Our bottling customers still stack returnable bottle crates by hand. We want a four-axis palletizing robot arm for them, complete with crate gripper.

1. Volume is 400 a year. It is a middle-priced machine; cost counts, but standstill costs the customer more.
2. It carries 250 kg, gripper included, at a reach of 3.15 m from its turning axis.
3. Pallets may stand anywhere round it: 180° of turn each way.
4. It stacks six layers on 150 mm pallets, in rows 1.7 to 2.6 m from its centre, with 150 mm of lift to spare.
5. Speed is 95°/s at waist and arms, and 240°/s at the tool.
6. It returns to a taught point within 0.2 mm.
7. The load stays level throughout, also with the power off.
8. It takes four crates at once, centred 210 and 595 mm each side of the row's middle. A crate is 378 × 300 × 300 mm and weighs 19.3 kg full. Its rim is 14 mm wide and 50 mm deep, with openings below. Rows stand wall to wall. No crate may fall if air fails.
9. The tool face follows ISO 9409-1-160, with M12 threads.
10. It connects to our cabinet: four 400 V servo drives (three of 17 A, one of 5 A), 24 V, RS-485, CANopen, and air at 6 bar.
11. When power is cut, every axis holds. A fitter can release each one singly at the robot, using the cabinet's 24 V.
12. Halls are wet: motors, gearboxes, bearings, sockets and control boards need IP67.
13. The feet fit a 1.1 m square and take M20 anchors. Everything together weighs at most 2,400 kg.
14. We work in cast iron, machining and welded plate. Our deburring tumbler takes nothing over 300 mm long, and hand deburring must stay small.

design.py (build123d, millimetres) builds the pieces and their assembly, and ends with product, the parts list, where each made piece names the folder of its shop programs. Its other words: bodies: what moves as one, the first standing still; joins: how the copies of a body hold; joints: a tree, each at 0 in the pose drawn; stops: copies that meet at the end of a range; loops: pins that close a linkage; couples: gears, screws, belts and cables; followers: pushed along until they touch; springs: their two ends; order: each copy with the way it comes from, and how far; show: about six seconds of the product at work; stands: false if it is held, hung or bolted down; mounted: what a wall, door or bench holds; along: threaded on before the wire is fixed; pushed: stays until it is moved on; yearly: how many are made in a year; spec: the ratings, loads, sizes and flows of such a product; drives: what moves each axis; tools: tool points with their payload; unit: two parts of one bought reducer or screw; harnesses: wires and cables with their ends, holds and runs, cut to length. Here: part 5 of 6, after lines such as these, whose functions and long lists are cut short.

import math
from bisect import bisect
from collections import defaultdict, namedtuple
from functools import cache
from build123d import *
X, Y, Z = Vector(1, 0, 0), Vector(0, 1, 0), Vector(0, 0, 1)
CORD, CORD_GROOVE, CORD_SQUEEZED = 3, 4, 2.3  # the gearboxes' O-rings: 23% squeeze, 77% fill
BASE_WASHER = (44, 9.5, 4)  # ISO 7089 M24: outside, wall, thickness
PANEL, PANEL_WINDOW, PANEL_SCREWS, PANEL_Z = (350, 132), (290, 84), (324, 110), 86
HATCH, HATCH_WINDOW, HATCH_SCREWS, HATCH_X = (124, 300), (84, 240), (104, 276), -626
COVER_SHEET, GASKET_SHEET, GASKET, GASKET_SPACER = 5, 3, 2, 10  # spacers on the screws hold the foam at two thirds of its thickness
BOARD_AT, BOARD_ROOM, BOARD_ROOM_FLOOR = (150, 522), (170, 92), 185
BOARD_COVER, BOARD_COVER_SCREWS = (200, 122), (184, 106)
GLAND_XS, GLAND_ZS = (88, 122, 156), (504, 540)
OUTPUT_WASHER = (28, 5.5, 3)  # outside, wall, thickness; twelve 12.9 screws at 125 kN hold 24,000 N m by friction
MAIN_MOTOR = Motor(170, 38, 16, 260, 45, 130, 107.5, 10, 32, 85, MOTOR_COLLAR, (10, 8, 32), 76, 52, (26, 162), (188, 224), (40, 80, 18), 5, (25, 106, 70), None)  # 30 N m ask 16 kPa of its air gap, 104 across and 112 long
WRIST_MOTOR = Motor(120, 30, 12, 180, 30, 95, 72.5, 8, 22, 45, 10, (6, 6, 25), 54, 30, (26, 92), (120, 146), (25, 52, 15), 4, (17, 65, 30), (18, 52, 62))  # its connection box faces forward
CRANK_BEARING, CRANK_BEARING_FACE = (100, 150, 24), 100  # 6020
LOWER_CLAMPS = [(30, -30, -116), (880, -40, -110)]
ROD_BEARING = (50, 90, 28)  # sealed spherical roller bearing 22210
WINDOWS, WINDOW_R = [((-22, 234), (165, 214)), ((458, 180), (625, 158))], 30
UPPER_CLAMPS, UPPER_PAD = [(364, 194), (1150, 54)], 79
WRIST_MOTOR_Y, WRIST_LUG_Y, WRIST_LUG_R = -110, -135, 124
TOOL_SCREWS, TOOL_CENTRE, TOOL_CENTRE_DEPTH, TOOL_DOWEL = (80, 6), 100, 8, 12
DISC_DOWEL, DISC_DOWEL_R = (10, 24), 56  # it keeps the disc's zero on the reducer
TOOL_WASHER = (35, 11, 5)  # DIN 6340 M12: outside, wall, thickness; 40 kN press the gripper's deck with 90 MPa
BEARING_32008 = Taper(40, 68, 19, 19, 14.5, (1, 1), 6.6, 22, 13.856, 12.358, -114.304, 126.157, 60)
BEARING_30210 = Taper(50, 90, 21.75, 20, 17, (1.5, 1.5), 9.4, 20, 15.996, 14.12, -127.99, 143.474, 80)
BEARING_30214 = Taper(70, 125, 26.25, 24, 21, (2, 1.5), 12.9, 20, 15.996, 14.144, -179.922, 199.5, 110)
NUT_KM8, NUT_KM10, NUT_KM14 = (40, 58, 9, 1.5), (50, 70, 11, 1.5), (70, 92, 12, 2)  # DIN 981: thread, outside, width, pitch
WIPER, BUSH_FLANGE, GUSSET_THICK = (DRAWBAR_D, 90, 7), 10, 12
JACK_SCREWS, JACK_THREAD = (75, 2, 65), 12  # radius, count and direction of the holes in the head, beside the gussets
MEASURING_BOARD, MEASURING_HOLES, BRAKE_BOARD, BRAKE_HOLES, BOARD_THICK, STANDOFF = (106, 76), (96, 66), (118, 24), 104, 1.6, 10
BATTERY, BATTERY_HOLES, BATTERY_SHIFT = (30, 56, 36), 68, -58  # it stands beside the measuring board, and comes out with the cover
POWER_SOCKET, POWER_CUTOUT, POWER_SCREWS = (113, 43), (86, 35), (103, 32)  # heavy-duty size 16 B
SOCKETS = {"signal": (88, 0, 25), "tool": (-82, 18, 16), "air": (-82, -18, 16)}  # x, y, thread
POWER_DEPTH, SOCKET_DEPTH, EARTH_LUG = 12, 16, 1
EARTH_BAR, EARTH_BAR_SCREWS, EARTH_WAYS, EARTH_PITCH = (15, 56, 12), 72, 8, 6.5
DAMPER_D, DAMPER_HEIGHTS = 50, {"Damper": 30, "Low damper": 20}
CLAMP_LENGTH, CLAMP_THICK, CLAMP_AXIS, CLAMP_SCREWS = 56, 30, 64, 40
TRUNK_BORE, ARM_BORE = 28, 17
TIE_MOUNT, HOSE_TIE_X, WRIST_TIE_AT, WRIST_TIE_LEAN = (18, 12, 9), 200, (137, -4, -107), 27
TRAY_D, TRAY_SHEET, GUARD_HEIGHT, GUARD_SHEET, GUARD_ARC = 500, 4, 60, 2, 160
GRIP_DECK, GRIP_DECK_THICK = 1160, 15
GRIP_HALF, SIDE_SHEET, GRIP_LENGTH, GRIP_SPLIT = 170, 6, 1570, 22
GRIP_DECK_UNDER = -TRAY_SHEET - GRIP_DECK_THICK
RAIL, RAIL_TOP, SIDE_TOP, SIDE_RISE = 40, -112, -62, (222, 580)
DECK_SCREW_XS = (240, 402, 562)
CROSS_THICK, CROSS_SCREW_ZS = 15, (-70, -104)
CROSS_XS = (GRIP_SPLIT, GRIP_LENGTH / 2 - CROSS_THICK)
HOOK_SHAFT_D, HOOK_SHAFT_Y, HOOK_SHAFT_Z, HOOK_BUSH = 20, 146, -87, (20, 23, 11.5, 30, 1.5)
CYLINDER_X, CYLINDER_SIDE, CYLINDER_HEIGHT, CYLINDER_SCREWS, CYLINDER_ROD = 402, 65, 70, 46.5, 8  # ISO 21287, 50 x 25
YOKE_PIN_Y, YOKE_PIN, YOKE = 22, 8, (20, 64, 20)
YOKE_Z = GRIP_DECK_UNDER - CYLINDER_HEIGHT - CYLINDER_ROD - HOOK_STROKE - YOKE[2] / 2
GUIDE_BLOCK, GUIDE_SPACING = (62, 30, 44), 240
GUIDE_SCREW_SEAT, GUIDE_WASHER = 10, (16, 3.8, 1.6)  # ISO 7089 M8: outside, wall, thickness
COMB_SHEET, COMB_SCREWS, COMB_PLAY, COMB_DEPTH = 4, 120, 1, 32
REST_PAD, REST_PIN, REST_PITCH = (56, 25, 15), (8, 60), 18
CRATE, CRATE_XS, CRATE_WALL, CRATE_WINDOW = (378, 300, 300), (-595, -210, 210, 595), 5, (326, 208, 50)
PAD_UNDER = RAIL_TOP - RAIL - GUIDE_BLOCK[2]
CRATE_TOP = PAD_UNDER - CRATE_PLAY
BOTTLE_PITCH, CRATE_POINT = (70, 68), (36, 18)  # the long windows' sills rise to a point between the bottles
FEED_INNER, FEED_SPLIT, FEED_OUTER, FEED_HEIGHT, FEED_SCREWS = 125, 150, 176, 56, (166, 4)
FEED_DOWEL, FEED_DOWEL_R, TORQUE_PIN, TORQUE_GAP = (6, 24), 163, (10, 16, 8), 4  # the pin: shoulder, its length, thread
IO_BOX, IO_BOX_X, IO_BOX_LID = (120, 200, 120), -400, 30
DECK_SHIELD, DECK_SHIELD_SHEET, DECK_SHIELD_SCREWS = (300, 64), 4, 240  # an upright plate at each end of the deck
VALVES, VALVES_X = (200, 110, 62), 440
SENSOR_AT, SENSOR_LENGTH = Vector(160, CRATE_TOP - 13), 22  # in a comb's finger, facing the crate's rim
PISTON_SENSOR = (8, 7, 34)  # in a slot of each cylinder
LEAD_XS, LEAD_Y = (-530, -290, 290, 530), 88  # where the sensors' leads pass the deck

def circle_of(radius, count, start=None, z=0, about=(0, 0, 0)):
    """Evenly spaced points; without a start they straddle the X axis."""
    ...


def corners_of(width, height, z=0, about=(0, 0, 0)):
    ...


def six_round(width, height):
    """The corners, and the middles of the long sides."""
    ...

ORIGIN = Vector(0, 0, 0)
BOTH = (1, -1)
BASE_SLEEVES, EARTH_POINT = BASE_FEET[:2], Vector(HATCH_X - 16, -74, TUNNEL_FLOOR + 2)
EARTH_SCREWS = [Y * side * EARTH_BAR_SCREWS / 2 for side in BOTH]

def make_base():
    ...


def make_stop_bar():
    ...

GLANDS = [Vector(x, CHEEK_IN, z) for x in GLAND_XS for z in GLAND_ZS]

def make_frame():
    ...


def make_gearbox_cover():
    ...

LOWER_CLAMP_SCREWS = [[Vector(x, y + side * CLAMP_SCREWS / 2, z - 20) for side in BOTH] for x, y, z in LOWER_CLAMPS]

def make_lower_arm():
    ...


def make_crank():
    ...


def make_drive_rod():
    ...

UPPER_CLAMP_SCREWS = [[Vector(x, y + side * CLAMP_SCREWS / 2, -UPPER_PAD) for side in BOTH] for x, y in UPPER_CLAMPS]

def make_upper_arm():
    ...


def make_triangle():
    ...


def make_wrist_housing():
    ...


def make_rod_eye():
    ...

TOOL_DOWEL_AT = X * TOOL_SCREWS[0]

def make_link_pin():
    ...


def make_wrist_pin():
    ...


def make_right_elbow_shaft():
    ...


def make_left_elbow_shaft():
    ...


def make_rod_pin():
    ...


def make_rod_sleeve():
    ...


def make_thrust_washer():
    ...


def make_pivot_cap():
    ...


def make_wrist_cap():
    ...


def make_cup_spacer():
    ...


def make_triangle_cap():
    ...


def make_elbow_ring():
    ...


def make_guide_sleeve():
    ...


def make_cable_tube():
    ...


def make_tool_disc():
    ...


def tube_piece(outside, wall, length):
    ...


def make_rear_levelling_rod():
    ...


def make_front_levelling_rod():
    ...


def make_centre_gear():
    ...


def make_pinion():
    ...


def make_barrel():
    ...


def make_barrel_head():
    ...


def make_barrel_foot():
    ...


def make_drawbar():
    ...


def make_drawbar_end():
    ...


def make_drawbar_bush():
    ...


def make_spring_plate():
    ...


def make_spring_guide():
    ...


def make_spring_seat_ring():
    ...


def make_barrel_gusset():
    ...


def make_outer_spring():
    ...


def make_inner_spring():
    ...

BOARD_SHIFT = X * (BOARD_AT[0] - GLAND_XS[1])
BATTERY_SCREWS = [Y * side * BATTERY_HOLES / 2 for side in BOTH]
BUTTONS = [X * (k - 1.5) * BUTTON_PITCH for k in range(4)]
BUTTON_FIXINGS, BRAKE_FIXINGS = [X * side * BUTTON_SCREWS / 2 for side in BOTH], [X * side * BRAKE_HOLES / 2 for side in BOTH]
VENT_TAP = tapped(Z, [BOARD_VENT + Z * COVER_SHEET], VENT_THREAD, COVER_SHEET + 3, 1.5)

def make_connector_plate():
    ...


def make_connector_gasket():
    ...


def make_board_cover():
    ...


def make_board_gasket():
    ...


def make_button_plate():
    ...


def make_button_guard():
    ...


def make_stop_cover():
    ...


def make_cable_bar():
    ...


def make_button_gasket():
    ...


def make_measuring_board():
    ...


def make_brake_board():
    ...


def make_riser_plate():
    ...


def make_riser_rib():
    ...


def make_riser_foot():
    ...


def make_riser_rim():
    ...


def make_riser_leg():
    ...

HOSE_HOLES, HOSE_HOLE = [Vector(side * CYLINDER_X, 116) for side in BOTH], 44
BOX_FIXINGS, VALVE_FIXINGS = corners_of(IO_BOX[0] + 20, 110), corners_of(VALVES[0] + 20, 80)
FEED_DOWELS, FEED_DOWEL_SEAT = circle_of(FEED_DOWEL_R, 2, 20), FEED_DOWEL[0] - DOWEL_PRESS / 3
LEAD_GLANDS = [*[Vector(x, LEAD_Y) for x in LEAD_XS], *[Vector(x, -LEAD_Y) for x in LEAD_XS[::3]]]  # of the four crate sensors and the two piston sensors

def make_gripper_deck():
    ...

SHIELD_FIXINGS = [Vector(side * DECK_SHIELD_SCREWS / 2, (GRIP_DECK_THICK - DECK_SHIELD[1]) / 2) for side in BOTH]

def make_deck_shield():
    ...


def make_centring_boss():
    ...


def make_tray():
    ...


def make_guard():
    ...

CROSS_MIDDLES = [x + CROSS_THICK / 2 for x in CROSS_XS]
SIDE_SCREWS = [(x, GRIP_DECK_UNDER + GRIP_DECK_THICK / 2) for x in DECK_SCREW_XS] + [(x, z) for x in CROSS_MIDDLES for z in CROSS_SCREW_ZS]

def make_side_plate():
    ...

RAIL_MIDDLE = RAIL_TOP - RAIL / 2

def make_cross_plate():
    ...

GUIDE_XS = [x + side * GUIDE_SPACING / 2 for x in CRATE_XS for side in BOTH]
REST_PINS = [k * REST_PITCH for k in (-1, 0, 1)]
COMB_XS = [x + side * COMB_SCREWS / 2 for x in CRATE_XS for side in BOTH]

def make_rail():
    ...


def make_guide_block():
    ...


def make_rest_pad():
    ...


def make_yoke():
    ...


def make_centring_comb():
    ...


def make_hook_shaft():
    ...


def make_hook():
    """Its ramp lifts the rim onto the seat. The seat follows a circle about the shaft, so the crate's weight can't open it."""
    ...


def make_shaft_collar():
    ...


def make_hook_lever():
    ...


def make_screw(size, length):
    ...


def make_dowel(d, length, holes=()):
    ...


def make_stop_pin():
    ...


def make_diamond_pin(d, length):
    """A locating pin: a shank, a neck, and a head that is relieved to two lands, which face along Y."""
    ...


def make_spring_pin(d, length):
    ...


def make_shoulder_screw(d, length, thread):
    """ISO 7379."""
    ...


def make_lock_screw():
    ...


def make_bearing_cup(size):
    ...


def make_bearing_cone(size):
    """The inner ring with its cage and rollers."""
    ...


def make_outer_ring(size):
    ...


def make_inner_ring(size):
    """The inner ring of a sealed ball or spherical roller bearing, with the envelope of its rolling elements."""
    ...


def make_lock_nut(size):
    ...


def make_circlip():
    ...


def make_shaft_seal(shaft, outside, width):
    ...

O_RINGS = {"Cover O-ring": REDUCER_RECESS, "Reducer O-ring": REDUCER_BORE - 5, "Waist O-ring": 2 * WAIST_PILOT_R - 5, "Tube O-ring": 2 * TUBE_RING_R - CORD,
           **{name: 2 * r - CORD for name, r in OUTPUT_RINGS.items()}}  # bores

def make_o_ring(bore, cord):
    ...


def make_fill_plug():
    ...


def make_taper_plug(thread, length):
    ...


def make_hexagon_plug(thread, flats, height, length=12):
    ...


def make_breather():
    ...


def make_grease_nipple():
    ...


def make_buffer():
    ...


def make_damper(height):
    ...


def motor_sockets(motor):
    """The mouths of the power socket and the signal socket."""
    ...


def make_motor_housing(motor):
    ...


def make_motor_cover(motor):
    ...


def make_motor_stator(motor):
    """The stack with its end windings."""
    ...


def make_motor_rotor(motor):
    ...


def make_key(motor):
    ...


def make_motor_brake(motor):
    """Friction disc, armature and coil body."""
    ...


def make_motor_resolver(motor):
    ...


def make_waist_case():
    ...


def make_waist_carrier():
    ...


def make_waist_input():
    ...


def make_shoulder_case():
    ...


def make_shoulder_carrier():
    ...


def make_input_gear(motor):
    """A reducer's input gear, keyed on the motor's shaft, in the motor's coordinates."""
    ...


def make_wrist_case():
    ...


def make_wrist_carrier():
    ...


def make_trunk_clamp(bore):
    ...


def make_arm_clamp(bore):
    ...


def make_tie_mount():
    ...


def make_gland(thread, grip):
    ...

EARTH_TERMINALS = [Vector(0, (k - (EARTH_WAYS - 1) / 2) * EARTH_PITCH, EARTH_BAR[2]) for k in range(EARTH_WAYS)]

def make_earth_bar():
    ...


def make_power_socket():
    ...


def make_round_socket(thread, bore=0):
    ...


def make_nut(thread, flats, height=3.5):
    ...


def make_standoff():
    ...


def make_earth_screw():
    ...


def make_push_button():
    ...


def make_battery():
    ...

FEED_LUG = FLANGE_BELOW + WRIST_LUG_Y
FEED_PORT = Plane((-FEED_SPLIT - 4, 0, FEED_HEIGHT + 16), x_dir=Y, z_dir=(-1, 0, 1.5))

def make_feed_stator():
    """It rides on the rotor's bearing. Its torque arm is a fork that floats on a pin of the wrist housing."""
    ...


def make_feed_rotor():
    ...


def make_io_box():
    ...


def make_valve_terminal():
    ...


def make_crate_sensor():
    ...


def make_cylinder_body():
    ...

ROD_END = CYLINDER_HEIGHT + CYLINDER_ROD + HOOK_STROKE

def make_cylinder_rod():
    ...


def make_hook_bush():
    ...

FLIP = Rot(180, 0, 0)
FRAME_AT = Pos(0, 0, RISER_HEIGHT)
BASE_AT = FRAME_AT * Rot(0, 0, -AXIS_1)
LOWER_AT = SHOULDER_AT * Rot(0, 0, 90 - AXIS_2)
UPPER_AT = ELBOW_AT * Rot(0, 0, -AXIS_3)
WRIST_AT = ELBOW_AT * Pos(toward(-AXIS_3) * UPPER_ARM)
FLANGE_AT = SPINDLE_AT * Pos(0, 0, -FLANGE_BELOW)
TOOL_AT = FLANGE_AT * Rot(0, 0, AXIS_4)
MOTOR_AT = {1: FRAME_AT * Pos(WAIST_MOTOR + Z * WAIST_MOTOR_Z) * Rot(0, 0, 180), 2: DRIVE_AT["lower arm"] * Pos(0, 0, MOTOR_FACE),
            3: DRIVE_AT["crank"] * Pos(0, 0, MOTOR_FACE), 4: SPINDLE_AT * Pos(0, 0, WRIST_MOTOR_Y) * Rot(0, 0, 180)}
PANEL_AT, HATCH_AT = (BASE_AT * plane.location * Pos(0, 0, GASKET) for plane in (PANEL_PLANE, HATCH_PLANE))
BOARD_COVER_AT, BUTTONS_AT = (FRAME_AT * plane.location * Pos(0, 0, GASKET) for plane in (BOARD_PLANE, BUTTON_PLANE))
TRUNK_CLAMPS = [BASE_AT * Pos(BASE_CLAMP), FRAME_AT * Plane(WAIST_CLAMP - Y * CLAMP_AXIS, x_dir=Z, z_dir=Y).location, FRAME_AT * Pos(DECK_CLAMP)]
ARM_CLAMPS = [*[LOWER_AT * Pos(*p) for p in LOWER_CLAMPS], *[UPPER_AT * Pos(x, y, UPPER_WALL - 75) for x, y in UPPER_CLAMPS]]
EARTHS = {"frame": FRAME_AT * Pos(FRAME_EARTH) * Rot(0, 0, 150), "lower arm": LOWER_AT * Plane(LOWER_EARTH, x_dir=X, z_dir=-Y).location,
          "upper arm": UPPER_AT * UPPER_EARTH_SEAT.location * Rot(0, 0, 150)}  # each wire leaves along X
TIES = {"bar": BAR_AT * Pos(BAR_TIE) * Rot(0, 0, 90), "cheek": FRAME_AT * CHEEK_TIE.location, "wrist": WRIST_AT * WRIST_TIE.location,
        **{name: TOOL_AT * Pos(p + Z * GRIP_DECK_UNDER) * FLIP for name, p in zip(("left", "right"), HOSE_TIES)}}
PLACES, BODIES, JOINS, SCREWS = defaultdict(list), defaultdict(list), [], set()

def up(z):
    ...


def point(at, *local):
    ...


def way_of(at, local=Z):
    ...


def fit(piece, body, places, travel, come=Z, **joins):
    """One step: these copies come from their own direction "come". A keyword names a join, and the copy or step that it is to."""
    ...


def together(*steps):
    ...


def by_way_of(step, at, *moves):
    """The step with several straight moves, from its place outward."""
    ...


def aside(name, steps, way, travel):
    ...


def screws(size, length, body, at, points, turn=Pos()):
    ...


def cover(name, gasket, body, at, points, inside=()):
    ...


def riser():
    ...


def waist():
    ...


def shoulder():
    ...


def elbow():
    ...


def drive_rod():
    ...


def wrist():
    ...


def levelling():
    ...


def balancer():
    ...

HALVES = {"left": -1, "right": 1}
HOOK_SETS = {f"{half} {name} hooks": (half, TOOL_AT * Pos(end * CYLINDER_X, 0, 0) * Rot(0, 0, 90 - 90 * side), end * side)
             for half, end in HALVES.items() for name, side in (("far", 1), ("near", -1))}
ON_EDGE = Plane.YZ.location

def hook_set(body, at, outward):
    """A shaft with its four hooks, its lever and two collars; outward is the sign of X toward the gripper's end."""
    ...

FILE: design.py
def gripper_half(half, end):
    at = TOOL_AT * Rot(0, 0, 90 - 90 * end)

    def cross_plate(x, inward):
        plate = fit("Cross plate", "tool", at * Pos(x, 0, 0) * ON_EDGE, 40)
        face = x + CROSS_THICK * (inward > 0)
        return [plate, fit("Hook bush", "tool", [at * Location((face, side * HOOK_SHAFT_Y, HOOK_SHAFT_Z), (0, 90 * inward, 0)) for side in BOTH], 20, press=plate)]

    steps = [*cross_plate(CROSS_XS[0], 1), *[step for body, (of, *place) in HOOK_SETS.items() if of == half for step in hook_set(body, *place)],
             *aside(f"{half} end", cross_plate(CROSS_XS[1], -1), way_of(at, X), 40)]
    for side in BOTH:
        plate_at = at * Pos(0, side * (GRIP_HALF - SIDE_SHEET / 2) + SIDE_SHEET / 2, 0) * Plane.XZ.location
        steps += [fit("Side plate", "tool", plate_at, 30, Z * -side),
                  screws(6, 20, "tool", at, [(x, side * GRIP_HALF, z) for x, z in SIDE_SCREWS[len(DECK_SCREW_XS):]], Rot(-90 * side, 0, 0))]
    cylinder_at, rod = TOOL_AT * Pos(end * CYLINDER_X, 0, GRIP_DECK_UNDER) * FLIP, f"{half} piston"
    yoke = fit("Yoke", rod, TOOL_AT * Pos(end * CYLINDER_X, 0, YOKE_Z), 30, -Z)
    return [together(fit("Air cylinder body", "tool", cylinder_at, 30), fit("Air cylinder rod", rod, cylinder_at, 30)),
            screws(6, 80, "tool", cylinder_at, corners_of(CYLINDER_SCREWS, CYLINDER_SCREWS, CYLINDER_HEIGHT)), yoke, screws(10, 35, rod, cylinder_at, [Z * (ROD_END + YOKE[2])]),
            *aside(f"{half} half", steps, -Z, 200),
            *[screws(6, 20, "tool", at, [(x, side * GRIP_HALF, z) for x, z in SIDE_SCREWS[:len(DECK_SCREW_XS)]], Rot(-90 * side, 0, 0)) for side in BOTH],
            *[fit("Yoke pin", rod, place * Location((YOKE[0] / 2, YOKE_PIN_Y, YOKE_Z), (0, 90, 0)), 30) for of, place, _ in HOOK_SETS.values() if of == half]]


SENSORS_AT = [TOOL_AT * Location((x - math.copysign(SENSOR_AT.X, x * (abs(x) - CYLINDER_X)), GRIP_HALF - RAIL - COMB_SHEET, SENSOR_AT.Y), (90, 0, 0)) for x in CRATE_XS]


def gripper_rail(side):
    at = TOOL_AT * Rot(0, 0, 90 - 90 * side) * Pos(0, GRIP_HALF - RAIL / 2, RAIL_MIDDLE)
    under, rail = at * up(PAD_UNDER - RAIL_MIDDLE), fit("Rail", "tool", at, 60, Y)
    combs = [fit("Centring comb", "tool", [at * Pos(x, -RAIL / 2, -RAIL_MIDDLE) * Plane.XZ.location for x in CRATE_XS], 20),
             screws(6, 16, "tool", at, [(x, -RAIL / 2 - COMB_SHEET, 0) for x in COMB_XS], Rot(90, 0, 0))]
    steps = [*aside(f"{'far' if side > 0 else 'near'} rail", [rail, *combs], way_of(at, Y), 60),
             screws(6, 55, "tool", at, [(end * x, RAIL / 2, 0) for x in CROSS_MIDDLES for end in BOTH], Rot(-90, 0, 0)),
             fit("Guide block", "tool", [under * Pos(x, 0, GUIDE_BLOCK[2] / 2) for x in GUIDE_XS], 60, Y),
             fit("Washer M8", "tool", [under * Pos(x, 0, GUIDE_SCREW_SEAT) for x in GUIDE_XS], 20, -Z), screws(8, 50, "tool", under, [(x, 0, GUIDE_SCREW_SEAT) for x in GUIDE_XS], FLIP)]
    for x in CRATE_XS:
        pins = fit("Rest pin", "tool", [under * Pos(x + k, 0, 1) for k in REST_PINS], 30, -Z, press=rail)
        steps += [pins, fit("Rest pad", "tool", under * Pos(x, 0, REST_PAD[2] / 2), 30, -Z, press=pins)]
    return steps


def gripper():
    deck_at = TOOL_AT * up(-TRAY_SHEET)
    deck, tray = fit("Gripper deck", "tool", TOOL_AT * up(GRIP_DECK_UNDER), 50), fit("Tray", "tool", deck_at, 50)
    box_at, valves_at = deck_at * Pos(IO_BOX_X, 0, 0), deck_at * Pos(VALVES_X, 0, 0)
    shields = [TOOL_AT * Rot(0, 0, turn) * Pos(GRIP_DECK / 2, 0, GRIP_DECK_UNDER + DECK_SHIELD[1] / 2) * ON_EDGE for turn in (0, 180)]
    bench = [deck, fit("Centring boss", "tool", deck_at, 30, press=deck), fit("Tool dowel", "tool", TOOL_AT * Pos(TOOL_DOWEL_AT + Z * GRIP_DECK_UNDER), 40, press=deck),
             *aside("tray", [tray, fit("Guard", "tool", [TOOL_AT * Rot(0, 0, side * 90 - GUARD_ARC / 2) for side in BOTH], 30, weld=tray)], Z, 50),
             fit("Feed-through dowel", "tool", [TOOL_AT * Pos(p + Z * (8 - FEED_DOWEL[1])) for p in FEED_DOWELS], 30, press=deck),
             together(fit("Feed-through rotor", "tool", TOOL_AT, 80), fit("Feed-through stator", "wrist", FLANGE_AT, 80)), screws(6, 60, "tool", TOOL_AT, circle_of(*FEED_SCREWS, z=44)),
             fit("Input box", "tool", box_at, 30), screws(6, 16, "tool", box_at * up(4), BOX_FIXINGS),
             fit("Valve terminal", "tool", valves_at, 30), screws(6, 16, "tool", valves_at * up(4), VALVE_FIXINGS),
             *[step for at in shields for step in (fit("Deck shield", "tool", at, 20), screws(6, 16, "tool", at * up(DECK_SHIELD_SHEET), SHIELD_FIXINGS))],
             fit("Lead gland", "tool", [deck_at * Pos(p) for p in LEAD_GLANDS], 20), fit("Tie mount", "tool", [TIES[half] for half in HALVES], 15),
             *[step for half, end in HALVES.items() for step in gripper_half(half, end)], *gripper_rail(1), fit("Crate sensor", "tool", SENSORS_AT, 20), *gripper_rail(-1)]
    heads = circle_of(*TOOL_SCREWS, z=GRIP_DECK_UNDER - TOOL_WASHER[2])
    return [*aside("gripper", bench, -Z, 200), fit("Washer M12", "tool", [TOOL_AT * Pos(p) for p in heads], 20, -Z), screws(12, 40, "tool", TOOL_AT, heads, FLIP),
            fit("Torque pin", "wrist", FLANGE_AT * Location((WRIST_LUG_R, 0, FEED_LUG), (0, 90, 0)), 40)]


MEASURING_AT, BATTERY_AT, BRAKES_AT = (at * Rot(0, 180, 0) * up(STANDOFF) for at in (BOARD_COVER_AT * Pos(BOARD_SHIFT), BOARD_COVER_AT * Pos(X * BATTERY_SHIFT), BUTTONS_AT))


def arm_clamps():
    """The clamps that lie deep in the arms are shut on the harness outside, at its marks, drawn in with it, and screwed fast through the wall."""
    window = sum(map(Vector, WINDOWS[1]), ORIGIN) / 2
    return [by_way_of(fit("Arm clamp", "lower arm", ARM_CLAMPS[1], 0), LOWER_AT, Z * 80, X * (LOWER_CLAMPS[0][0] - LOWER_CLAMPS[1][0]), Y * -300),
            screws(6, 30, "lower arm", LOWER_AT, LOWER_CLAMP_SCREWS[1], FLIP),
            *[by_way_of(fit("Arm clamp", "upper arm", at, 0), at, Z * 24, window - Vector(spot), Z * 150) for at, spot in zip(ARM_CLAMPS[2:], UPPER_CLAMPS)],
            screws(6, 25, "upper arm", UPPER_AT, [p for pair in UPPER_CLAMP_SCREWS for p in pair], FLIP)]


def electrics():
    face = PANEL_AT * up(COVER_SHEET)
    sockets = [fit("Power socket", "base", face, 20), screws(4, 10, "base", face, corners_of(*POWER_SCREWS, 5))]
    for name, (x, y, thread) in SOCKETS.items():
        sockets += [fit(f"{name.capitalize()} socket", "base", face * Pos(x, y), 20), fit(f"Panel nut M{thread}", "base", PANEL_AT * Pos(x, y) * FLIP, 20)]

    def studs(plate, at, fixings):
        return fit("Standoff", "frame", [at * Pos(p - Z * STANDOFF) for p in fixings], 10, weld=plate)

    def on_studs(name, at, fixings, thick=BOARD_THICK, **joins):
        return [fit(name, "frame", at, 20, **joins), screws(3, 6, "frame", at * up(thick), fixings)]

    buttons = fit("Brake button", "frame", [BUTTONS_AT * Pos(p + Z * COVER_SHEET) for p in BUTTONS], 20)
    guard = fit("Button guard", "frame", BUTTONS_AT * up(COVER_SHEET), 20, weld="Button plate-1")
    nuts = fit("Panel nut M12", "frame", [BUTTONS_AT * Pos(p) * FLIP for p in BUTTONS], 20)
    brakes = [studs("Button plate-1", BRAKES_AT, BRAKE_FIXINGS), guard, buttons, nuts, *on_studs("Brake board", BRAKES_AT, BRAKE_FIXINGS, solder=buttons)]
    measuring = [studs("Board cover-1", MEASURING_AT, corners_of(*MEASURING_HOLES)), studs("Board cover-1", BATTERY_AT, BATTERY_SCREWS),
                 *on_studs("Measuring board", MEASURING_AT, corners_of(*MEASURING_HOLES)), *on_studs("Battery", BATTERY_AT, BATTERY_SCREWS, 2)]
    return [*cover("Connector plate", "Connector gasket", "base", PANEL_AT, six_round(*PANEL_SCREWS), sockets),
            fit("Earth bar", "base", BASE_AT * Pos(EARTH_POINT), 170), fit("Earth screw", "base", [BASE_AT * Pos(EARTH_POINT + p) * up(EARTH_LUG) for p in EARTH_SCREWS], 170),
            *arm_clamps(), by_way_of(fit("Earth screw", "frame", EARTHS["frame"] * up(EARTH_LUG), 0), FRAME_AT, Z * 60, X * 500),
            *[fit("Earth screw", body, EARTHS[body] * up(EARTH_LUG), 150) for body in ("lower arm", "upper arm")],
            *cover("Button plate", "Button gasket", "frame", BUTTONS_AT, BUTTON_FIXINGS, brakes),
            *cover("Board cover", "Board gasket", "frame", BOARD_COVER_AT, corners_of(*BOARD_COVER_SCREWS), measuring),
            fit("Vent plug", "frame", BOARD_COVER_AT * Pos(VENT_TAP[0].at), 20), *cover("Base cover", "Base gasket", "base", HATCH_AT, six_round(*HATCH_SCREWS))]


def load():
    spots = [TOOL_AT * Pos(x, 0, CRATE_TOP) for x in CRATE_XS]
    crates = fit("Crate", "tool", spots, 100)
    bottles = [fit("Bottle", "tool", [at * up(12 - CRATE[2]) * cell for cell in GridLocations(*BOTTLE_PITCH, 5, 4)], 300, rests=crate) for at, crate in zip(spots, crates["put"])]
    return aside("load", [crates, *bottles], -Z, 150)


def cone_fits():
    """Each cone of a taper roller bearing is pressed onto the m6 seat of the pin or shaft that passes through it."""
    shafts = {f"{piece}-{k + 1}": at.inverse() for piece in ("Link pin", "Wrist pin", "Right elbow shaft", "Left elbow shaft") for k, at in enumerate(PLACES[piece])}
    cones = {f"{piece}-{k + 1}": at for piece in PLACES if piece.endswith(" cone") for k, at in enumerate(PLACES[piece])}
    spots = [(cone, shaft, (back * at).position) for cone, at in cones.items() for shaft, back in shafts.items()]
    return [[cone, shaft, "press"] for cone, shaft, spot in spots if spot.cross(Z).length < 1 and spot.Z > 0]


ORDER = [*riser(), *waist(), *shoulder(), *elbow(), *drive_rod(), *wrist(), *levelling(), *gripper(), *electrics(), *balancer(), *load()]

JOINS += cone_fits()


# ================================================================ Wiring
# All supplies come from the control cabinet, which fuses each (24 V: 2 A, and 4 A for "RELEASE"), through the sockets on the base:
#   400 V three-phase from its four servo drives, 17 A to each main motor (42 at peak) and 5 A to the wrist motor: each phase is a screened and sheathed single-core
#   torsion cable (378 degrees a metre; the waist asks 330), unbroken from the power socket to the motor's plug, and sleeved with its fellows.
#   The screens are clamped all round in both shells, so each returns to its drive.
#   24 V, 0.3 A for the measuring board, with the RS-485 bus: signal socket, bus cable, J1. Without it the battery, 3.6 V, feeds controller and resolvers: J7.
#   24 V, 3.5 A "RELEASE" from its brake contactor, and 24 V, 1 A "BUTTONS": signal socket, brake cable, J6, then J8 to the brake board, which feeds each brake.
#   Resolver, brake and winding thermistor of motors 1 to 4: J2 to J5, one screened cable a motor. Headers for unlike jobs have unlike sizes.
#   The glands earth these screens. Behind them the cores lie in loops, on which the board's cover comes 130 off, with board and battery.
#   24 V, 1 A and the fieldbus for the gripper, and air at 6 bar: tool and air sockets, feed-through, input box and valve terminal. These two read
#   a sensor at each crate's rim and both ends of each piston.
#   Protective earth: from the power socket's leading contact to the earth bar in the base, and from there a core to each motor, the frame and both arms.
# The stop buttons and the gates' switches open the cabinet's motor and brake contactors, so the springs apply all brakes.

BRAKE_OHMS = {1: 24, 2: 24, 3: 24, 4: 48}
BUS_PINS, RELEASE_PINS = ["+24V", "BUS_A", "GND", "BUS_B"], ["BUTTONS", "RELEASE", "BRAKE_0V", "BRAKE_0V"]
BRAKE_PINS = ["BRAKE4", "BUTTONS", "RELEASE", "BRAKE1", "BRAKE3", "BRAKE_0V", "BRAKE_0V", "BRAKE2"]
CAN_PINS = {1: ("SCREEN", "bare drain wire"), 2: ("TOOL_24V", "red"), 3: ("TOOL_0V", "black"), 4: ("CAN_H", "white"), 5: ("CAN_L", "blue")}  # M12, to CiA 303-1
SENSOR_PINS = {1: "brown", 3: "blue", 4: "black", 2: "white"}  # M8, to IEC 60947-5-2: 24 V, 0 V, signal, second signal
POWER_PINS = {"M23 6": (1, 2, 6, 3), "M17 4": (1, 2, 3, 4)}  # U, V, W and the leading earth contact of the servo inserts 5 + PE and 3 + PE
AMPS = {"+24V": 0.3, "GND": 0.3, "RELEASE": 3.5, "BUTTONS": 1, "BRAKE_0V": 1.8, "TOOL_24V": 1, "TOOL_0V": 1, **{f"BRAKE{k}": 24 / ohms for k, ohms in BRAKE_OHMS.items()}}
COLOURS = ["brown", "white", "blue", "black", "grey", "pink", "green", "red", "violet", "orange"]
MEASURING_PLUGS = [Vector(x - GLAND_XS[1], z - BOARD_AT[1]) for x in GLAND_XS for z in GLAND_ZS]  # each behind its gland


def motor_pins(axis):
    return ["EXC", f"SIN{axis}", f"COS{axis}", f"BRAKE{axis}", f"PTC{axis}", "GND", "MID", "MID", "BRAKE_0V", "GND"]


def end(on, by, at, spot, out, **more):
    return {"on": on, "by": by, "at": point(at, spot), "out": way_of(at, out), **more}


def clamp(copy, at, **more):
    return {"by": copy, "at": point(at, Z * CLAMP_AXIS), "along": way_of(at, X), **more}


def via(at, *spots):
    return [point(at, spot) for spot in spots]


def cable(kind, d, start, stop, nets, first_pin=1, **amps):
    return {"kind": kind, "d": d, "from": start, "to": stop, "cores": [[net, str(k + first_pin), str(k + 1), COLOURS[k], (AMPS | amps).get(net, 0.05)] for k, net in enumerate(nets)]}


def pinned(kind, d, start, stop, pins):
    """A cable between standard plugs; each core has the same pin at both ends."""
    return {"kind": kind, "d": d, "from": start, "to": stop, "cores": [[net, str(pin), str(pin), colour, AMPS.get(net, 0.05)] for pin, (net, colour) in sorted(pins.items())]}


def hose(start, stop):
    return {"kind": "PU hose 6x4", "d": 6, "from": start, "to": stop}


def tie(name):
    return {"tie": f"Tie mount-{list(TIES).index(name) + 1}", "at": point(TIES[name], Z * (TIE_MOUNT[2] + 6)), "along": way_of(TIES[name], X)}


def power_plug(axis):
    return "M23 6" if axis < 4 else "M17 4"


def motor_end(axis, socket, **more):
    motor, lid = (MAIN_MOTOR, f"Main motor cover-{axis}") if axis < 4 else (WRIST_MOTOR, "Wrist motor cover-1")
    return end(lid, (power_plug(axis), "M12 12")[socket], MOTOR_AT[axis], motor_sockets(motor)[socket], -Y, keyed="label with the axis' number", **more)


def header_ends(k):
    """A header of the measuring board, and the place behind its gland where the jacket ends."""
    return {f"J{k}": {"board": "Measuring board-1", "ref": f"J{k}", "fitted_in_place": True},
            f"jacket {k}": {"by": "strip", "body": "frame", "at": point(FRAME_AT, GLANDS[k - 1] + Y * JACKET_END), "along": list(Y)}}


def gland(k):
    return {"by": f"Cable gland-{k}", "at": point(FRAME_AT, GLANDS[k - 1] - Y * GLAND_GRIP), "along": list(Y)}


def service_loop(k):
    bight = GLANDS[k - 1] + Vector(LOOP_SIDES[k - 1], 62)
    return [covered("twisted", f"J{k}", SERVICE_LOOP, *via(FRAME_AT, bight), f"jacket {k}"), [f"jacket {k}", GLAND_GRIP + JACKET_END, f"gland {k}"]]


def header_line(k, kind, d, source, nets, first_pin=1, **amps):
    """A cable that ends behind gland k, and its cores from there to the header."""
    line = cable(kind, d, source, f"jacket {k}", nets, first_pin, **amps)
    size = kind.split()[0].partition("x")[2]
    return line, [[net, f"jacket {k}.{pin}", f"J{k}.{pin}", f"{size} mm2 flex {colour}", load] for net, _, pin, colour, load in line["cores"]]


def signal_line(axis):
    return header_line(axis + 1, "10x0.25 screened twisted-pair robot cable", 7.3, f"S{axis}", motor_pins(axis), BRAKE_0V=AMPS[f"BRAKE{axis}"])

def power_line(axis):
    """A motor's three phase cables, and its earth core."""
    size, d, amps = (4, 5.3, 17) if axis < 4 else (1, 3.8, 5)
    *pins, earth = POWER_PINS[power_plug(axis)]
    return ([{"kind": f"1x{size} screened PTFE robot cable 600 V", "d": d, "from": "power", "to": f"P{axis}", "cores": [[f"{phase}{axis}", str(3 * axis - 2 + k), str(pin), colour, amps]]}
             for k, (phase, pin, colour) in enumerate(zip("UVW", pins, ("brown", "black", "grey")))],
            ["PE", f"earth.{axis}", f"P{axis}.{earth}", f"{size} mm2 flex PTFE 600 V green-yellow"])


def covered(cover, *run):
    return {"via": list(run), "cover": cover}


GLAND_GRIP, JACKET_END, SERVICE_LOOP, LOOP_SIDES = 18, 24, 220, (85, 85, 85, 85, -80, -80)


def arm_harness():
    behind, headers = COVER_SHEET - SOCKET_DEPTH, (1, 3, 4, 5, 6)
    ends = {"power": end("Connector plate-1", "heavy-duty 12", PANEL_AT, Z * (COVER_SHEET - POWER_DEPTH), -Z, drawn="Power socket-1", amps=40, mm2=6),
            **{name: end("Connector plate-1", by, PANEL_AT, (*SOCKETS[name][:2], behind), -Z, drawn=f"{name.capitalize()} socket-1") for name, by in (("signal", "M23 8"), ("tool", "M12 5"))},
            "air": end("Air socket-1", "fitting", PANEL_AT, (*SOCKETS["air"][:2], behind), -Z),
            "earth": end("Earth bar-1", "ferrule", BASE_AT, EARTH_POINT + EARTH_TERMINALS[4], Z, pins={str(k): point(BASE_AT, EARTH_POINT + EARTH_TERMINALS[k]) for k in range(1, EARTH_WAYS)}),
            **{f"{body} earth": end(f"{body.capitalize()}-1", "ring M6", at, ORIGIN, X, row=way_of(at)) for body, at in EARTHS.items()},
            "feed": end("Feed-through stator-1", "M12 5", FLANGE_AT * FEED_PORT.location, X * 12, Z),
            "feed air": end("Feed-through stator-1", "fitting", FLANGE_AT * FEED_PORT.location, X * -12, Z),
            **{f"P{axis}": motor_end(axis, 0) for axis in (1, 2, 3, 4)}, **{f"S{axis}": motor_end(axis, 1) for axis in (2, 3, 4)}, **{name: spot for k in headers for name, spot in header_ends(k).items()}}
    holds = {**{name: clamp(f"Trunk clamp-{k + 1}", at) for k, (name, at) in enumerate(zip(("base", "waist", "deck"), TRUNK_CLAMPS))}, "shoulder": clamp("Arm clamp-1", ARM_CLAMPS[0]),
             **{name: clamp(f"Arm clamp-{k}", ARM_CLAMPS[k - 1], after=f"Arm clamp-{k}") for k, name in enumerate(("under elbow", "over elbow", "tip"), 2)},
             **{f"gland {k}": gland(k) for k in headers}, "wrist": tie("wrist"), "cheek": tie("cheek"),
             "resolvers": {"at": point(TRUNK_CLAMPS[2], -CLAMP_THICK, 0, CLAMP_AXIS), "along": list(X)}}
    to_wrist_motor = ["wrist", 230, *via(WRIST_AT, (215, 10, -180))]
    runs = [covered("sleeve", "power", 108, "base"), ["signal", 145, "base"], ["tool", 145, "base"], ["air", 140, "base"], ["earth", 120, "base"],
            covered("sleeve", "base", 1215, *via(BASE_AT, (-300, 0, 42), (-90, 0, 34), (0, 0, 130), (10, 0, 400)), "waist"),
            covered("sleeve", "waist", 365, *via(FRAME_AT, (88, 4, 738), (146, 8, 640)), "resolvers", CLAMP_THICK, "deck"),
            *[run for k in headers for run in service_loop(k)],
            ["waist", 365, *via(FRAME_AT, (45, 45, 725), (75, 85, 600)), "gland 1"], ["waist", 355, *via(FRAME_AT, (70, 30, 725), (140, 80, 610)), "gland 6"],
            ["waist", 375, *via(FRAME_AT, (60, -20, 712), (85, -36, 520)), "frame earth"],
            covered("sleeve", "waist", 265, *via(FRAME_AT, (15, 70, 735)), "cheek", 355, *via(FRAME_AT, (0, 320, 718), (-55, 400, 695)), "P1"),
            *[[f"gland {k}", length, *via(FRAME_AT, (x, 55, z)), "resolvers"] for k, length, x, z in ((3, 200, 132, 512), (4, 200, 132, 538), (5, 180, 160, 515))],
            *[run for axis, side, length in ((2, 1, 770), (3, -1, 795)) for loop in [via(FRAME_AT, (305, 15 + side * 70, 510), (308, side * 285, 527), (300, side * 480, 490), (300, side * 590, 590))] for run in (
                covered("sleeve", "deck", length, *loop, f"P{axis}"), ["deck", length + 20, *loop, f"S{axis}"])],
            covered("braid", "deck", 395, *via(FRAME_AT, (350, 25, 590), (315, 45, 720)), "shoulder"), ["shoulder", 145, "lower arm earth"],
            covered("braid", "shoulder", 870, "under elbow"),
            covered("braid", "under elbow", 875, *via(LOWER_AT, (1200, -10, -5)), *via(UPPER_AT, (90, 120, 0)), "over elbow"), ["over elbow", 150, "upper arm earth"],
            covered("braid", "over elbow", 810, "tip"),
            covered("braid", "tip", 420, *via(WRIST_AT, (0, 15, 0), (75, 20, -35)), "wrist"),
            covered("sleeve", *to_wrist_motor, "P4"), [*to_wrist_motor, "S4"],
            *[["tip", length, *via(WRIST_AT, (-40, 10, 0), (20, -70, 0)), name] for name, length in (("feed", 395), ("feed air", 440))]]
    phases, earths = zip(*map(power_line, (1, 2, 3, 4)))
    signals, cores = zip(*map(signal_line, (2, 3, 4)), header_line(1, "4x0.25 screened twisted-pair robot cable", 5.3, "signal", BUS_PINS),
                         header_line(6, "4x0.5 screened PTFE robot cable", 5.2, "signal", RELEASE_PINS, 5))
    bonds = [["PE", f"earth.{k}", f"{body} earth.1", f"{size} mm2 flex green-yellow"] for k, (body, size) in enumerate(zip(EARTHS, (4, 2.5, 2.5)), 5)]
    cables = [*sum(phases, []), *signals, pinned("4x0.25 screened twisted-pair robot cable", 5.3, "tool", "feed", CAN_PINS), hose("air", "feed air")]
    return {"name": "Arm", "after": "@connector plate", "ends": ends, "holds": holds, "runs": runs, "wires": [*earths, *bonds, *sum(cores, [])], "cables": cables}


def frame_harnesses():
    line, cores = signal_line(1)
    waist_motor = {"name": "Waist motor", "after": "@connector plate", "ends": {**header_ends(2), "S1": motor_end(1, 1, exit=list((-X - Z).normalized()))}, "holds": {"gland 2": gland(2), "bar": tie("bar")},
                   "runs": [*service_loop(2), ["gland 2", 605, *via(FRAME_AT, (40, 85, 520), (-12, 160, 480), (-30, 290, 470), (-140, 320, 490)), "bar", 90, "S1"]], "wires": cores, "cables": [line]}
    brakes = {"name": "Brakes", "after": "@connector plate", "ends": {"buttons": {"board": "Brake board-1", "ref": "J1"}, "board": {"board": "Measuring board-1", "ref": "J8"}},
              "runs": [covered("sleeve", "buttons", 400, *via(FRAME_AT, (262, 245, 434), (226, 245, 450), (205, 215, 468), (130, 215, 470), (140, 240, 520)), "board")],
              "wires": [[net, f"buttons.{k + 1}", f"board.{k + 1}", f"AWG20 {COLOURS[k]}", AMPS[net]] for k, net in enumerate(BRAKE_PINS)]}
    battery = {"name": "Battery", "after": "Battery-1",
               "ends": {"pack": end("Battery-1", "lead", BATTERY_AT, (-BATTERY[0] / 2, 8, 26), -X, row=list(Z)), "board": {"board": "Measuring board-1", "ref": "J7"}},
               "runs": [covered("twisted", "pack", 140, *via(FRAME_AT, (110, 255, 522)), "board")],
               "wires": [["VBAT", "pack.1", "board.1", "AWG24 red", 0.01], ["GND", "pack.2", "board.2", "AWG24 black", 0.01]]}
    earth = {"name": "Earth", "after": "Connector gasket-1", "runs": [["socket", 150, "bar"]], "wires": [["PE", "socket.1", "bar.1", "6 mm2 flex green-yellow"]],
             "ends": {"socket": end("Power socket-1", "ferrule", PANEL_AT, (38, -10, COVER_SHEET - POWER_DEPTH), -Z),
                      "bar": end("Earth bar-1", "ferrule", BASE_AT, EARTH_POINT + EARTH_TERMINALS[0], Z)}}
    return [waist_motor, brakes, battery, earth]


def lead(name, first, last, line, *run):
    """One cable or hose from unit to unit."""
    return {"name": name, "after": "Lead gland-1", "ends": {"a": first, "b": last}, "runs": [["a", *run, "b"]], "cables": [line]}


def cylinder_hoses(k, half, side):
    """Two hoses from a valve, down through the deck; those of the left cylinder are tied along its underside."""
    at, ends, runs, y = TOOL_AT, {}, [], HOSE_HOLES[0].Y
    for n, (way, z, length) in enumerate((("close", -30, 185), ("open", -62, 215))):
        x = CYLINDER_X - 22 + 15 * (2 * k + n)
        ends[f"valve {way}"] = end("Valve terminal-1", "fitting", at, (x, VALVES[1] / 2, 24), Y)
        ends[way] = end(f"Air cylinder body-{k + 1}", "fitting", at, (side * CYLINDER_X, CYLINDER_SIDE / 2, z), Y)
        down, port = via(at, (x, y - 20, 22), (CYLINDER_X - 9 + 6 * (2 * k + n), y, -10)), via(at, (side * CYLINDER_X, 80, z - 6))
        runs += [[f"valve {way}", length, *down, *port, way]] if side > 0 else [[f"valve {way}", 300, *down, *via(at, (350, y, -45)), "right"], ["left", 265, *port, way]]
    holds = {name: tie(name) for name in HALVES if side < 0}
    return {"name": f"Hoses {half}", "after": f"Air cylinder body-{k + 1}", "ends": ends, "holds": holds, "runs": runs + [["right", 2 * HOSE_TIE_X + 2, "left"]] * (side < 0),
            "cables": [hose(f"valve {way}", way) for way in ("close", "open")]}


def sensor_lead(name, k, sensor, socket, nets, below, above):
    """A sensor's own lead, through the deck's gland k to an input."""
    grip = {"by": f"Lead gland-{k + 1}", "at": point(TOOL_AT, LEAD_GLANDS[k] + Z * (13 - TRAY_SHEET)), "along": list(Z)}
    unit = "Input box-1" if LEAD_GLANDS[k].X < 0 else "Valve terminal-1"
    plug = end(unit, "M8 4", TOOL_AT, *socket, keyed="label with the sensor's number", fitted_in_place=True)
    pins = {pin: (net, colour) for (pin, colour), net in zip(SENSOR_PINS.items(), ("TOOL_24V", "TOOL_0V", *nets))}
    return {"name": name, "after": sensor["on"], "ends": {"a": sensor, "b": plug}, "holds": {"gland": grip}, "runs": [["a", *below, "gland", above, "b"]],
            "cables": [pinned(f"{len(pins)}x0.25 cable", 3.8 + len(nets) / 2, "a", "b", pins)]}


def gripper_harnesses():
    at, bus, inlet = TOOL_AT, pinned("4x0.5 screened twisted-pair cable", 6.2, "a", "b", CAN_PINS), VALVES_X - VALVES[0] / 2
    leads = [lead("Input bus", end("Feed-through rotor-1", "M12 5", at, (-FEED_OUTER, 0, 22), -X), end("Input box-1", "M12 5", at, (IO_BOX_X + 30, -IO_BOX[1] / 2, 30), -Y),
                  bus, 330, *via(at, (-285, -70, 22), (-290, -150, 24), (-330, -190, 28))),
             lead("Valve bus", end("Feed-through rotor-1", "M12 5", at, (FEED_OUTER, 0, 30), X), end("Valve terminal-1", "M12 5", at, (inlet, 6, 26), -X), bus, 87),
             lead("Valve air", end("Feed-through rotor-1", "fitting", at, (FEED_OUTER, 0, 12), X), end("Valve terminal-1", "fitting", at, (inlet, -26, 18), -X), hose("a", "b"), 175)]
    for k, (x, below, above) in enumerate(zip(LEAD_XS, (295, 285, 285, 295), (150, 150, 160, 240))):
        middle, (length, _, height) = (IO_BOX_X, IO_BOX) if x < 0 else (VALVES_X, VALVES)
        side = math.copysign(1, x - middle)
        socket = ((middle + side * length / 2, 0, height - 24), X * side) if x < 0 else ((middle + 22 - length / 2, 22 + 10 * side, height - 26), Z)
        sensor = end(f"Crate sensor-{k + 1}", "lead", SENSORS_AT[k], Z * SENSOR_LENGTH, Z)
        leads.append(sensor_lead(f"Crate sensor {k + 1}", k, sensor, socket, [f"CRATE{k + 1}"], [below, *via(at, (x, 60, -110))], above))
    for k, socket in enumerate((((IO_BOX_X - IO_BOX[0] / 2, -40, 60), -X), ((VALVES_X + 20, -VALVES[1] / 2, 20), -Y))):
        sensor = end(f"Air cylinder body-{k + 1}", "lead", PLACES["Air cylinder body"][k], (0, (CYLINDER_SIDE + PISTON_SENSOR[1]) / 2, CYLINDER_HEIGHT / 2), Y)
        leads.append(sensor_lead(f"Piston sensor {k + 1}", k + 4, sensor, socket, [f"SHUT{k + 1}", f"OPEN{k + 1}"], [195], (95, 175)[k]))
    return [*leads, *[cylinder_hoses(k, *half) for k, half in enumerate(HALVES.items())]]


HARNESSES = [arm_harness(), *frame_harnesses(), *gripper_harnesses()]


def copies(piece, shape):
    return [place * shape for place in PLACES[piece]]


if __name__ == "__main__":
    assembly = Compound(children=[
        *copies("Riser plate", make_riser_plate()),  # Riser plate
        *copies("Riser rim", make_riser_rim()),  # Riser rim
        *copies("Riser leg", make_riser_leg()),  # Riser leg
        *copies("Riser rib", make_riser_rib()),  # Riser rib
        *copies("Riser foot", make_riser_foot()),  # Riser foot
        *copies("Guide sleeve", make_guide_sleeve()),  # Guide sleeve
        *copies("Waist reducer carrier", make_waist_carrier()),  # Waist reducer carrier
        *copies("Waist reducer case", make_waist_case()),  # Waist reducer case
        *copies("Waist reducer input", make_waist_input()),  # Waist reducer input
        *copies("Waist O-ring", make_o_ring(O_RINGS["Waist O-ring"], CORD)),  # Waist O-ring
        *copies("Oil plug", make_taper_plug(10, 8)),  # Oil plug
        *copies("Tube O-ring", make_o_ring(O_RINGS["Tube O-ring"], CORD)),  # Tube O-ring
        *copies("Centre gear", make_centre_gear()),  # Centre gear
        *copies("Screw M10x35", make_screw(10, 35)),  # Screw M10x35
        *copies("Base", make_base()),  # Base
        *copies("Cable tube", make_cable_tube()),  # Cable tube
        *copies("Stop bar", make_stop_bar()),  # Stop bar
        *copies("Stop cover", make_stop_cover()),  # Stop cover
        *copies("Stop pin", make_stop_pin()),  # Stop pin
        *copies("Frame", make_frame()),  # Frame
        *copies("Tube seal", make_shaft_seal(100, 120, 12)),  # Tube seal
        *copies("Screw M12x45", make_screw(12, 45)),  # Screw M12x45
        *copies("Screw M16x60", make_screw(16, 60)),  # Screw M16x60
        *copies("Pinion", make_pinion()),  # Pinion
        *copies("Pinion washer", tube_piece(45, 17.25, 4)),  # Pinion washer
        *copies("Screw M10x25", make_screw(10, 25)),  # Screw M10x25
        *copies("Washer M24", tube_piece(*BASE_WASHER)),  # Washer M24
        *copies("Screw M24x70", make_screw(24, 70)),  # Screw M24x70
        *copies("Trunk clamp", make_trunk_clamp(TRUNK_BORE)),  # Trunk clamp
        *copies("Screw M6x100", make_screw(6, 100)),  # Screw M6x100
        *copies("Cable gland", make_gland(16, 6.6)),  # Cable gland
        *copies("Cable bar", make_cable_bar()),  # Cable bar
        *copies("Damper", make_damper(DAMPER_HEIGHTS["Damper"])),  # Damper
        *copies("Main motor housing", make_motor_housing(MAIN_MOTOR)),  # Main motor housing
        *copies("Main motor rotor", make_motor_rotor(MAIN_MOTOR)),  # Main motor rotor
        *copies("Main motor stator", make_motor_stator(MAIN_MOTOR)),  # Main motor stator
        *copies("Main motor brake", make_motor_brake(MAIN_MOTOR)),  # Main motor brake
        *copies("Main motor resolver", make_motor_resolver(MAIN_MOTOR)),  # Main motor resolver
        *copies("Main motor cover", make_motor_cover(MAIN_MOTOR)),  # Main motor cover
        *copies("Main motor bearing outer ring", make_outer_ring(MAIN_MOTOR.bearing)),  # Main motor bearing outer ring
        *copies("Main motor bearing inner ring", make_inner_ring(MAIN_MOTOR.bearing)),  # Main motor bearing inner ring
        *copies("Screw M5x55", make_screw(5, 55)),  # Screw M5x55
        *copies("Main motor O-ring", make_o_ring(MAIN_MOTOR.spigot + 6, 2)),  # Main motor O-ring
        *copies("Main motor key", make_key(MAIN_MOTOR)),  # Main motor key
        *copies("Screw M10x30", make_screw(10, 30)),  # Screw M10x30
        *copies("Waist fill plug", make_taper_plug(20, 10)),  # Waist fill plug
        *copies("Lower arm", make_lower_arm()),  # Lower arm
        *copies("Arm clamp", make_arm_clamp(ARM_BORE)),  # Arm clamp
        *copies("Screw M6x30", make_screw(6, 30)),  # Screw M6x30
        *copies("Low damper", make_damper(DAMPER_HEIGHTS["Low damper"])),  # Low damper
        *copies("Crank bearing outer ring", make_outer_ring(CRANK_BEARING)),  # Crank bearing outer ring
        *copies("Crank bearing inner ring", make_inner_ring(CRANK_BEARING)),  # Crank bearing inner ring
        *copies("Crank", make_crank()),  # Crank
        *copies("Buffer", make_buffer()),  # Buffer
        *copies("Shoulder reducer case", make_shoulder_case()),  # Shoulder reducer case
        *copies("Shoulder reducer carrier", make_shoulder_carrier()),  # Shoulder reducer carrier
        *copies("Reducer O-ring", make_o_ring(O_RINGS["Reducer O-ring"], CORD)),  # Reducer O-ring
        *copies("Screw M12x50", make_screw(12, 50)),  # Screw M12x50
        *copies("Inner output O-ring", make_o_ring(O_RINGS["Inner output O-ring"], CORD)),  # Inner output O-ring
        *copies("Outer output O-ring", make_o_ring(O_RINGS["Outer output O-ring"], CORD)),  # Outer output O-ring
        *copies("Washer M16", tube_piece(*OUTPUT_WASHER)),  # Washer M16
        *copies("Screw M16x160", make_screw(16, 160)),  # Screw M16x160
        *copies("Cover O-ring", make_o_ring(O_RINGS["Cover O-ring"], CORD)),  # Cover O-ring
        *copies("Gearbox cover", make_gearbox_cover()),  # Gearbox cover
        *copies("Fill plug", make_fill_plug()),  # Fill plug
        *copies("Drain plug", make_hexagon_plug(20, 24, 32)),  # Drain plug
        *copies("Shoulder reducer input", make_input_gear(MAIN_MOTOR)),  # Shoulder reducer input
        *copies("Screw M10x70", make_screw(10, 70)),  # Screw M10x70
        *copies("Breather", make_breather()),  # Breather
        *copies("Upper arm", make_upper_arm()),  # Upper arm
        *copies("Screw M6x25", make_screw(6, 25)),  # Screw M6x25
        *copies("Right elbow shaft", make_right_elbow_shaft()),  # Right elbow shaft
        *copies("Elbow seal", make_shaft_seal(80, 100, 10)),  # Elbow seal
        *copies("Bearing 30214 cup", make_bearing_cup(BEARING_30214)),  # Bearing 30214 cup
        *copies("Bearing 30214 cone", make_bearing_cone(BEARING_30214)),  # Bearing 30214 cone
        *copies("Lock nut KM14", make_lock_nut(NUT_KM14)),  # Lock nut KM14
        *copies("Elbow ring", make_elbow_ring()),  # Elbow ring
        *copies("Elbow outer seal", make_shaft_seal(60, 80, 8)),  # Elbow outer seal
        *copies("Left elbow shaft", make_left_elbow_shaft()),  # Left elbow shaft
        *copies("Drive rod", make_drive_rod()),  # Drive rod
        *copies("Rod bearing outer ring", make_outer_ring(ROD_BEARING)),  # Rod bearing outer ring
        *copies("Rod bearing inner ring", make_inner_ring(ROD_BEARING)),  # Rod bearing inner ring
        *copies("Thrust washer", make_thrust_washer()),  # Thrust washer
        *copies("Rod pin", make_rod_pin()),  # Rod pin
        *copies("Rod sleeve", make_rod_sleeve()),  # Rod sleeve
        *copies("Screw M12x35", make_screw(12, 35)),  # Screw M12x35
        *copies("Wrist housing", make_wrist_housing()),  # Wrist housing
        *copies("Link pin", make_link_pin()),  # Link pin
        *copies("Wrist pin", make_wrist_pin()),  # Wrist pin
        *copies("Lock screw", make_lock_screw()),  # Lock screw
        *copies("Grease nipple", make_grease_nipple()),  # Grease nipple
        *copies("Tie mount", make_tie_mount()),  # Tie mount
        *copies("Wrist reducer case", make_wrist_case()),  # Wrist reducer case
        *copies("Wrist reducer carrier", make_wrist_carrier()),  # Wrist reducer carrier
        *copies("Screw M8x40", make_screw(8, 40)),  # Screw M8x40
        *copies("Wrist reducer input", make_input_gear(WRIST_MOTOR)),  # Wrist reducer input
        *copies("Screw M8x30", make_screw(8, 30)),  # Screw M8x30
        *copies("Wrist motor housing", make_motor_housing(WRIST_MOTOR)),  # Wrist motor housing
        *copies("Wrist motor rotor", make_motor_rotor(WRIST_MOTOR)),  # Wrist motor rotor
        *copies("Wrist motor stator", make_motor_stator(WRIST_MOTOR)),  # Wrist motor stator
        *copies("Wrist motor brake", make_motor_brake(WRIST_MOTOR)),  # Wrist motor brake
        *copies("Wrist motor resolver", make_motor_resolver(WRIST_MOTOR)),  # Wrist motor resolver
        *copies("Wrist motor cover", make_motor_cover(WRIST_MOTOR)),  # Wrist motor cover
        *copies("Wrist motor bearing outer ring", make_outer_ring(WRIST_MOTOR.bearing)),  # Wrist motor bearing outer ring
        *copies("Wrist motor bearing inner ring", make_inner_ring(WRIST_MOTOR.bearing)),  # Wrist motor bearing inner ring
        *copies("Screw M4x40", make_screw(4, 40)),  # Screw M4x40
        *copies("Wrist motor O-ring", make_o_ring(WRIST_MOTOR.spigot + 6, 2)),  # Wrist motor O-ring
        *copies("Wrist motor key", make_key(WRIST_MOTOR)),  # Wrist motor key
        *copies("Screw M8x25", make_screw(8, 25)),  # Screw M8x25
        *copies("Tool disc", make_tool_disc()),  # Tool disc
        *copies("Disc dowel", make_diamond_pin(*DISC_DOWEL)),  # Disc dowel
        *copies("Screw M12x30", make_screw(12, 30)),  # Screw M12x30
        *copies("Pivot seal", make_shaft_seal(50, 68, 8)),  # Pivot seal
        *copies("Circlip", make_circlip()),  # Circlip
        *copies("Cup spacer", make_cup_spacer()),  # Cup spacer
        *copies("Bearing 32008 cup", make_bearing_cup(BEARING_32008)),  # Bearing 32008 cup
        *copies("Bearing 32008 cone", make_bearing_cone(BEARING_32008)),  # Bearing 32008 cone
        *copies("Lock nut KM8", make_lock_nut(NUT_KM8)),  # Lock nut KM8
        *copies("Wrist cap", make_wrist_cap()),  # Wrist cap
        *copies("Front levelling rod", make_front_levelling_rod()),  # Front levelling rod
        *copies("Rod eye", make_rod_eye()),  # Rod eye
        *copies("Pivot cap", make_pivot_cap()),  # Pivot cap
        *copies("Rear levelling rod", make_rear_levelling_rod()),  # Rear levelling rod
        *copies("Triangle", make_triangle()),  # Triangle
        *copies("Bearing 30210 cup", make_bearing_cup(BEARING_30210)),  # Bearing 30210 cup
        *copies("Bearing 30210 cone", make_bearing_cone(BEARING_30210)),  # Bearing 30210 cone
        *copies("Triangle seal", make_shaft_seal(60, 90, 10)),  # Triangle seal
        *copies("Lock nut KM10", make_lock_nut(NUT_KM10)),  # Lock nut KM10
        *copies("Triangle cap", make_triangle_cap()),  # Triangle cap
        *copies("Drawbar", make_drawbar()),  # Drawbar
        *copies("Inner spring", make_inner_spring()),  # Inner spring
        *copies("Outer spring", make_outer_spring()),  # Outer spring
        *copies("Spring plate", make_spring_plate()),  # Spring plate
        *copies("Spring guide", make_spring_guide()),  # Spring guide
        *copies("Spring seat ring", make_spring_seat_ring()),  # Spring seat ring
        *copies("Barrel", make_barrel()),  # Barrel
        *copies("Barrel head", make_barrel_head()),  # Barrel head
        *copies("Barrel gusset", make_barrel_gusset()),  # Barrel gusset
        *copies("Barrel foot", make_barrel_foot()),  # Barrel foot
        *copies("Drawbar bush", make_drawbar_bush()),  # Drawbar bush
        *copies("Drawbar wiper", make_shaft_seal(*WIPER)),  # Drawbar wiper
        *copies("Drawbar end", make_drawbar_end()),  # Drawbar end
        *copies("Jack plug", make_hexagon_plug(JACK_THREAD, 14, 9, 10)),  # Jack plug
        *copies("Gripper deck", make_gripper_deck()),  # Gripper deck
        *copies("Deck shield", make_deck_shield()),  # Deck shield
        *copies("Tray", make_tray()),  # Tray
        *copies("Centring boss", make_centring_boss()),  # Centring boss
        *copies("Tool dowel", make_dowel(TOOL_DOWEL, 32)),  # Tool dowel
        *copies("Guard", make_guard()),  # Guard
        *copies("Feed-through rotor", make_feed_rotor()),  # Feed-through rotor
        *copies("Feed-through stator", make_feed_stator()),  # Feed-through stator
        *copies("Feed-through dowel", make_dowel(*FEED_DOWEL)),  # Feed-through dowel
        *copies("Torque pin", make_shoulder_screw(*TORQUE_PIN)),  # Torque pin
        *copies("Screw M6x60", make_screw(6, 60)),  # Screw M6x60
        *copies("Input box", make_io_box()),  # Input box
        *copies("Screw M6x16", make_screw(6, 16)),  # Screw M6x16
        *copies("Valve terminal", make_valve_terminal()),  # Valve terminal
        *copies("Crate sensor", make_crate_sensor()),  # Crate sensor
        *copies("Lead gland", make_gland(12, 4.5)),  # Lead gland
        *copies("Cross plate", make_cross_plate()),  # Cross plate
        *copies("Hook bush", make_hook_bush()),  # Hook bush
        *copies("Hook shaft", make_hook_shaft()),  # Hook shaft
        *copies("Hook lever", make_hook_lever()),  # Hook lever
        *copies("Hook", make_hook()),  # Hook
        *copies("Shaft collar", make_shaft_collar()),  # Shaft collar
        *copies("Side plate", make_side_plate()),  # Side plate
        *copies("Screw M6x20", make_screw(6, 20)),  # Screw M6x20
        *copies("Yoke", make_yoke()),  # Yoke
        *copies("Air cylinder body", make_cylinder_body()),  # Air cylinder body
        *copies("Air cylinder rod", make_cylinder_rod()),  # Air cylinder rod
        *copies("Screw M6x80", make_screw(6, 80)),  # Screw M6x80
        *copies("Yoke pin", make_shoulder_screw(YOKE_PIN, 10, 6)),  # Yoke pin
        *copies("Rail", make_rail()),  # Rail
        *copies("Centring comb", make_centring_comb()),  # Centring comb
        *copies("Screw M6x55", make_screw(6, 55)),  # Screw M6x55
        *copies("Guide block", make_guide_block()),  # Guide block
        *copies("Washer M8", tube_piece(*GUIDE_WASHER)),  # Washer M8
        *copies("Screw M8x50", make_screw(8, 50)),  # Screw M8x50
        *copies("Rest pin", make_spring_pin(*REST_PIN)),  # Rest pin
        *copies("Rest pad", make_rest_pad()),  # Rest pad
        *copies("Washer M12", tube_piece(*TOOL_WASHER)),  # Washer M12
        *copies("Screw M12x40", make_screw(12, 40)),  # Screw M12x40
        *copies("Power socket", make_power_socket()),  # Power socket
        *copies("Screw M4x10", make_screw(4, 10)),  # Screw M4x10
        *copies("Signal socket", make_round_socket(25)),  # Signal socket
        *copies("Panel nut M25", make_nut(25, 30)),  # Panel nut M25
        *copies("Tool socket", make_round_socket(16)),  # Tool socket
        *copies("Panel nut M16", make_nut(16, 19)),  # Panel nut M16
        *copies("Air socket", make_round_socket(16, 4)),  # Air socket
        *copies("Brake button", make_push_button()),  # Brake button
        *copies("Panel nut M12", make_nut(12, 15)),  # Panel nut M12
        *copies("Battery", make_battery()),  # Battery
        *copies("Earth screw", make_earth_screw()),  # Earth screw
        *copies("Earth bar", make_earth_bar()),  # Earth bar
        *copies("Connector gasket", make_connector_gasket()),  # Connector gasket
        *copies("Gasket spacer", tube_piece(GASKET_SPACER, 1.8, GASKET)),  # Gasket spacer
        *copies("Connector plate", make_connector_plate()),  # Connector plate
        *copies("Standoff", make_standoff()),  # Standoff
        *copies("Brake board", make_brake_board()),  # Brake board
        *copies("Screw M3x6", make_screw(3, 6)),  # Screw M3x6
        *copies("Button gasket", make_button_gasket()),  # Button gasket
        *copies("Button plate", make_button_plate()),  # Button plate
        *copies("Button guard", make_button_guard()),  # Button guard
        *copies("Measuring board", make_measuring_board()),  # Measuring board
        *copies("Board gasket", make_board_gasket()),  # Board gasket
        *copies("Board cover", make_board_cover()),  # Board cover
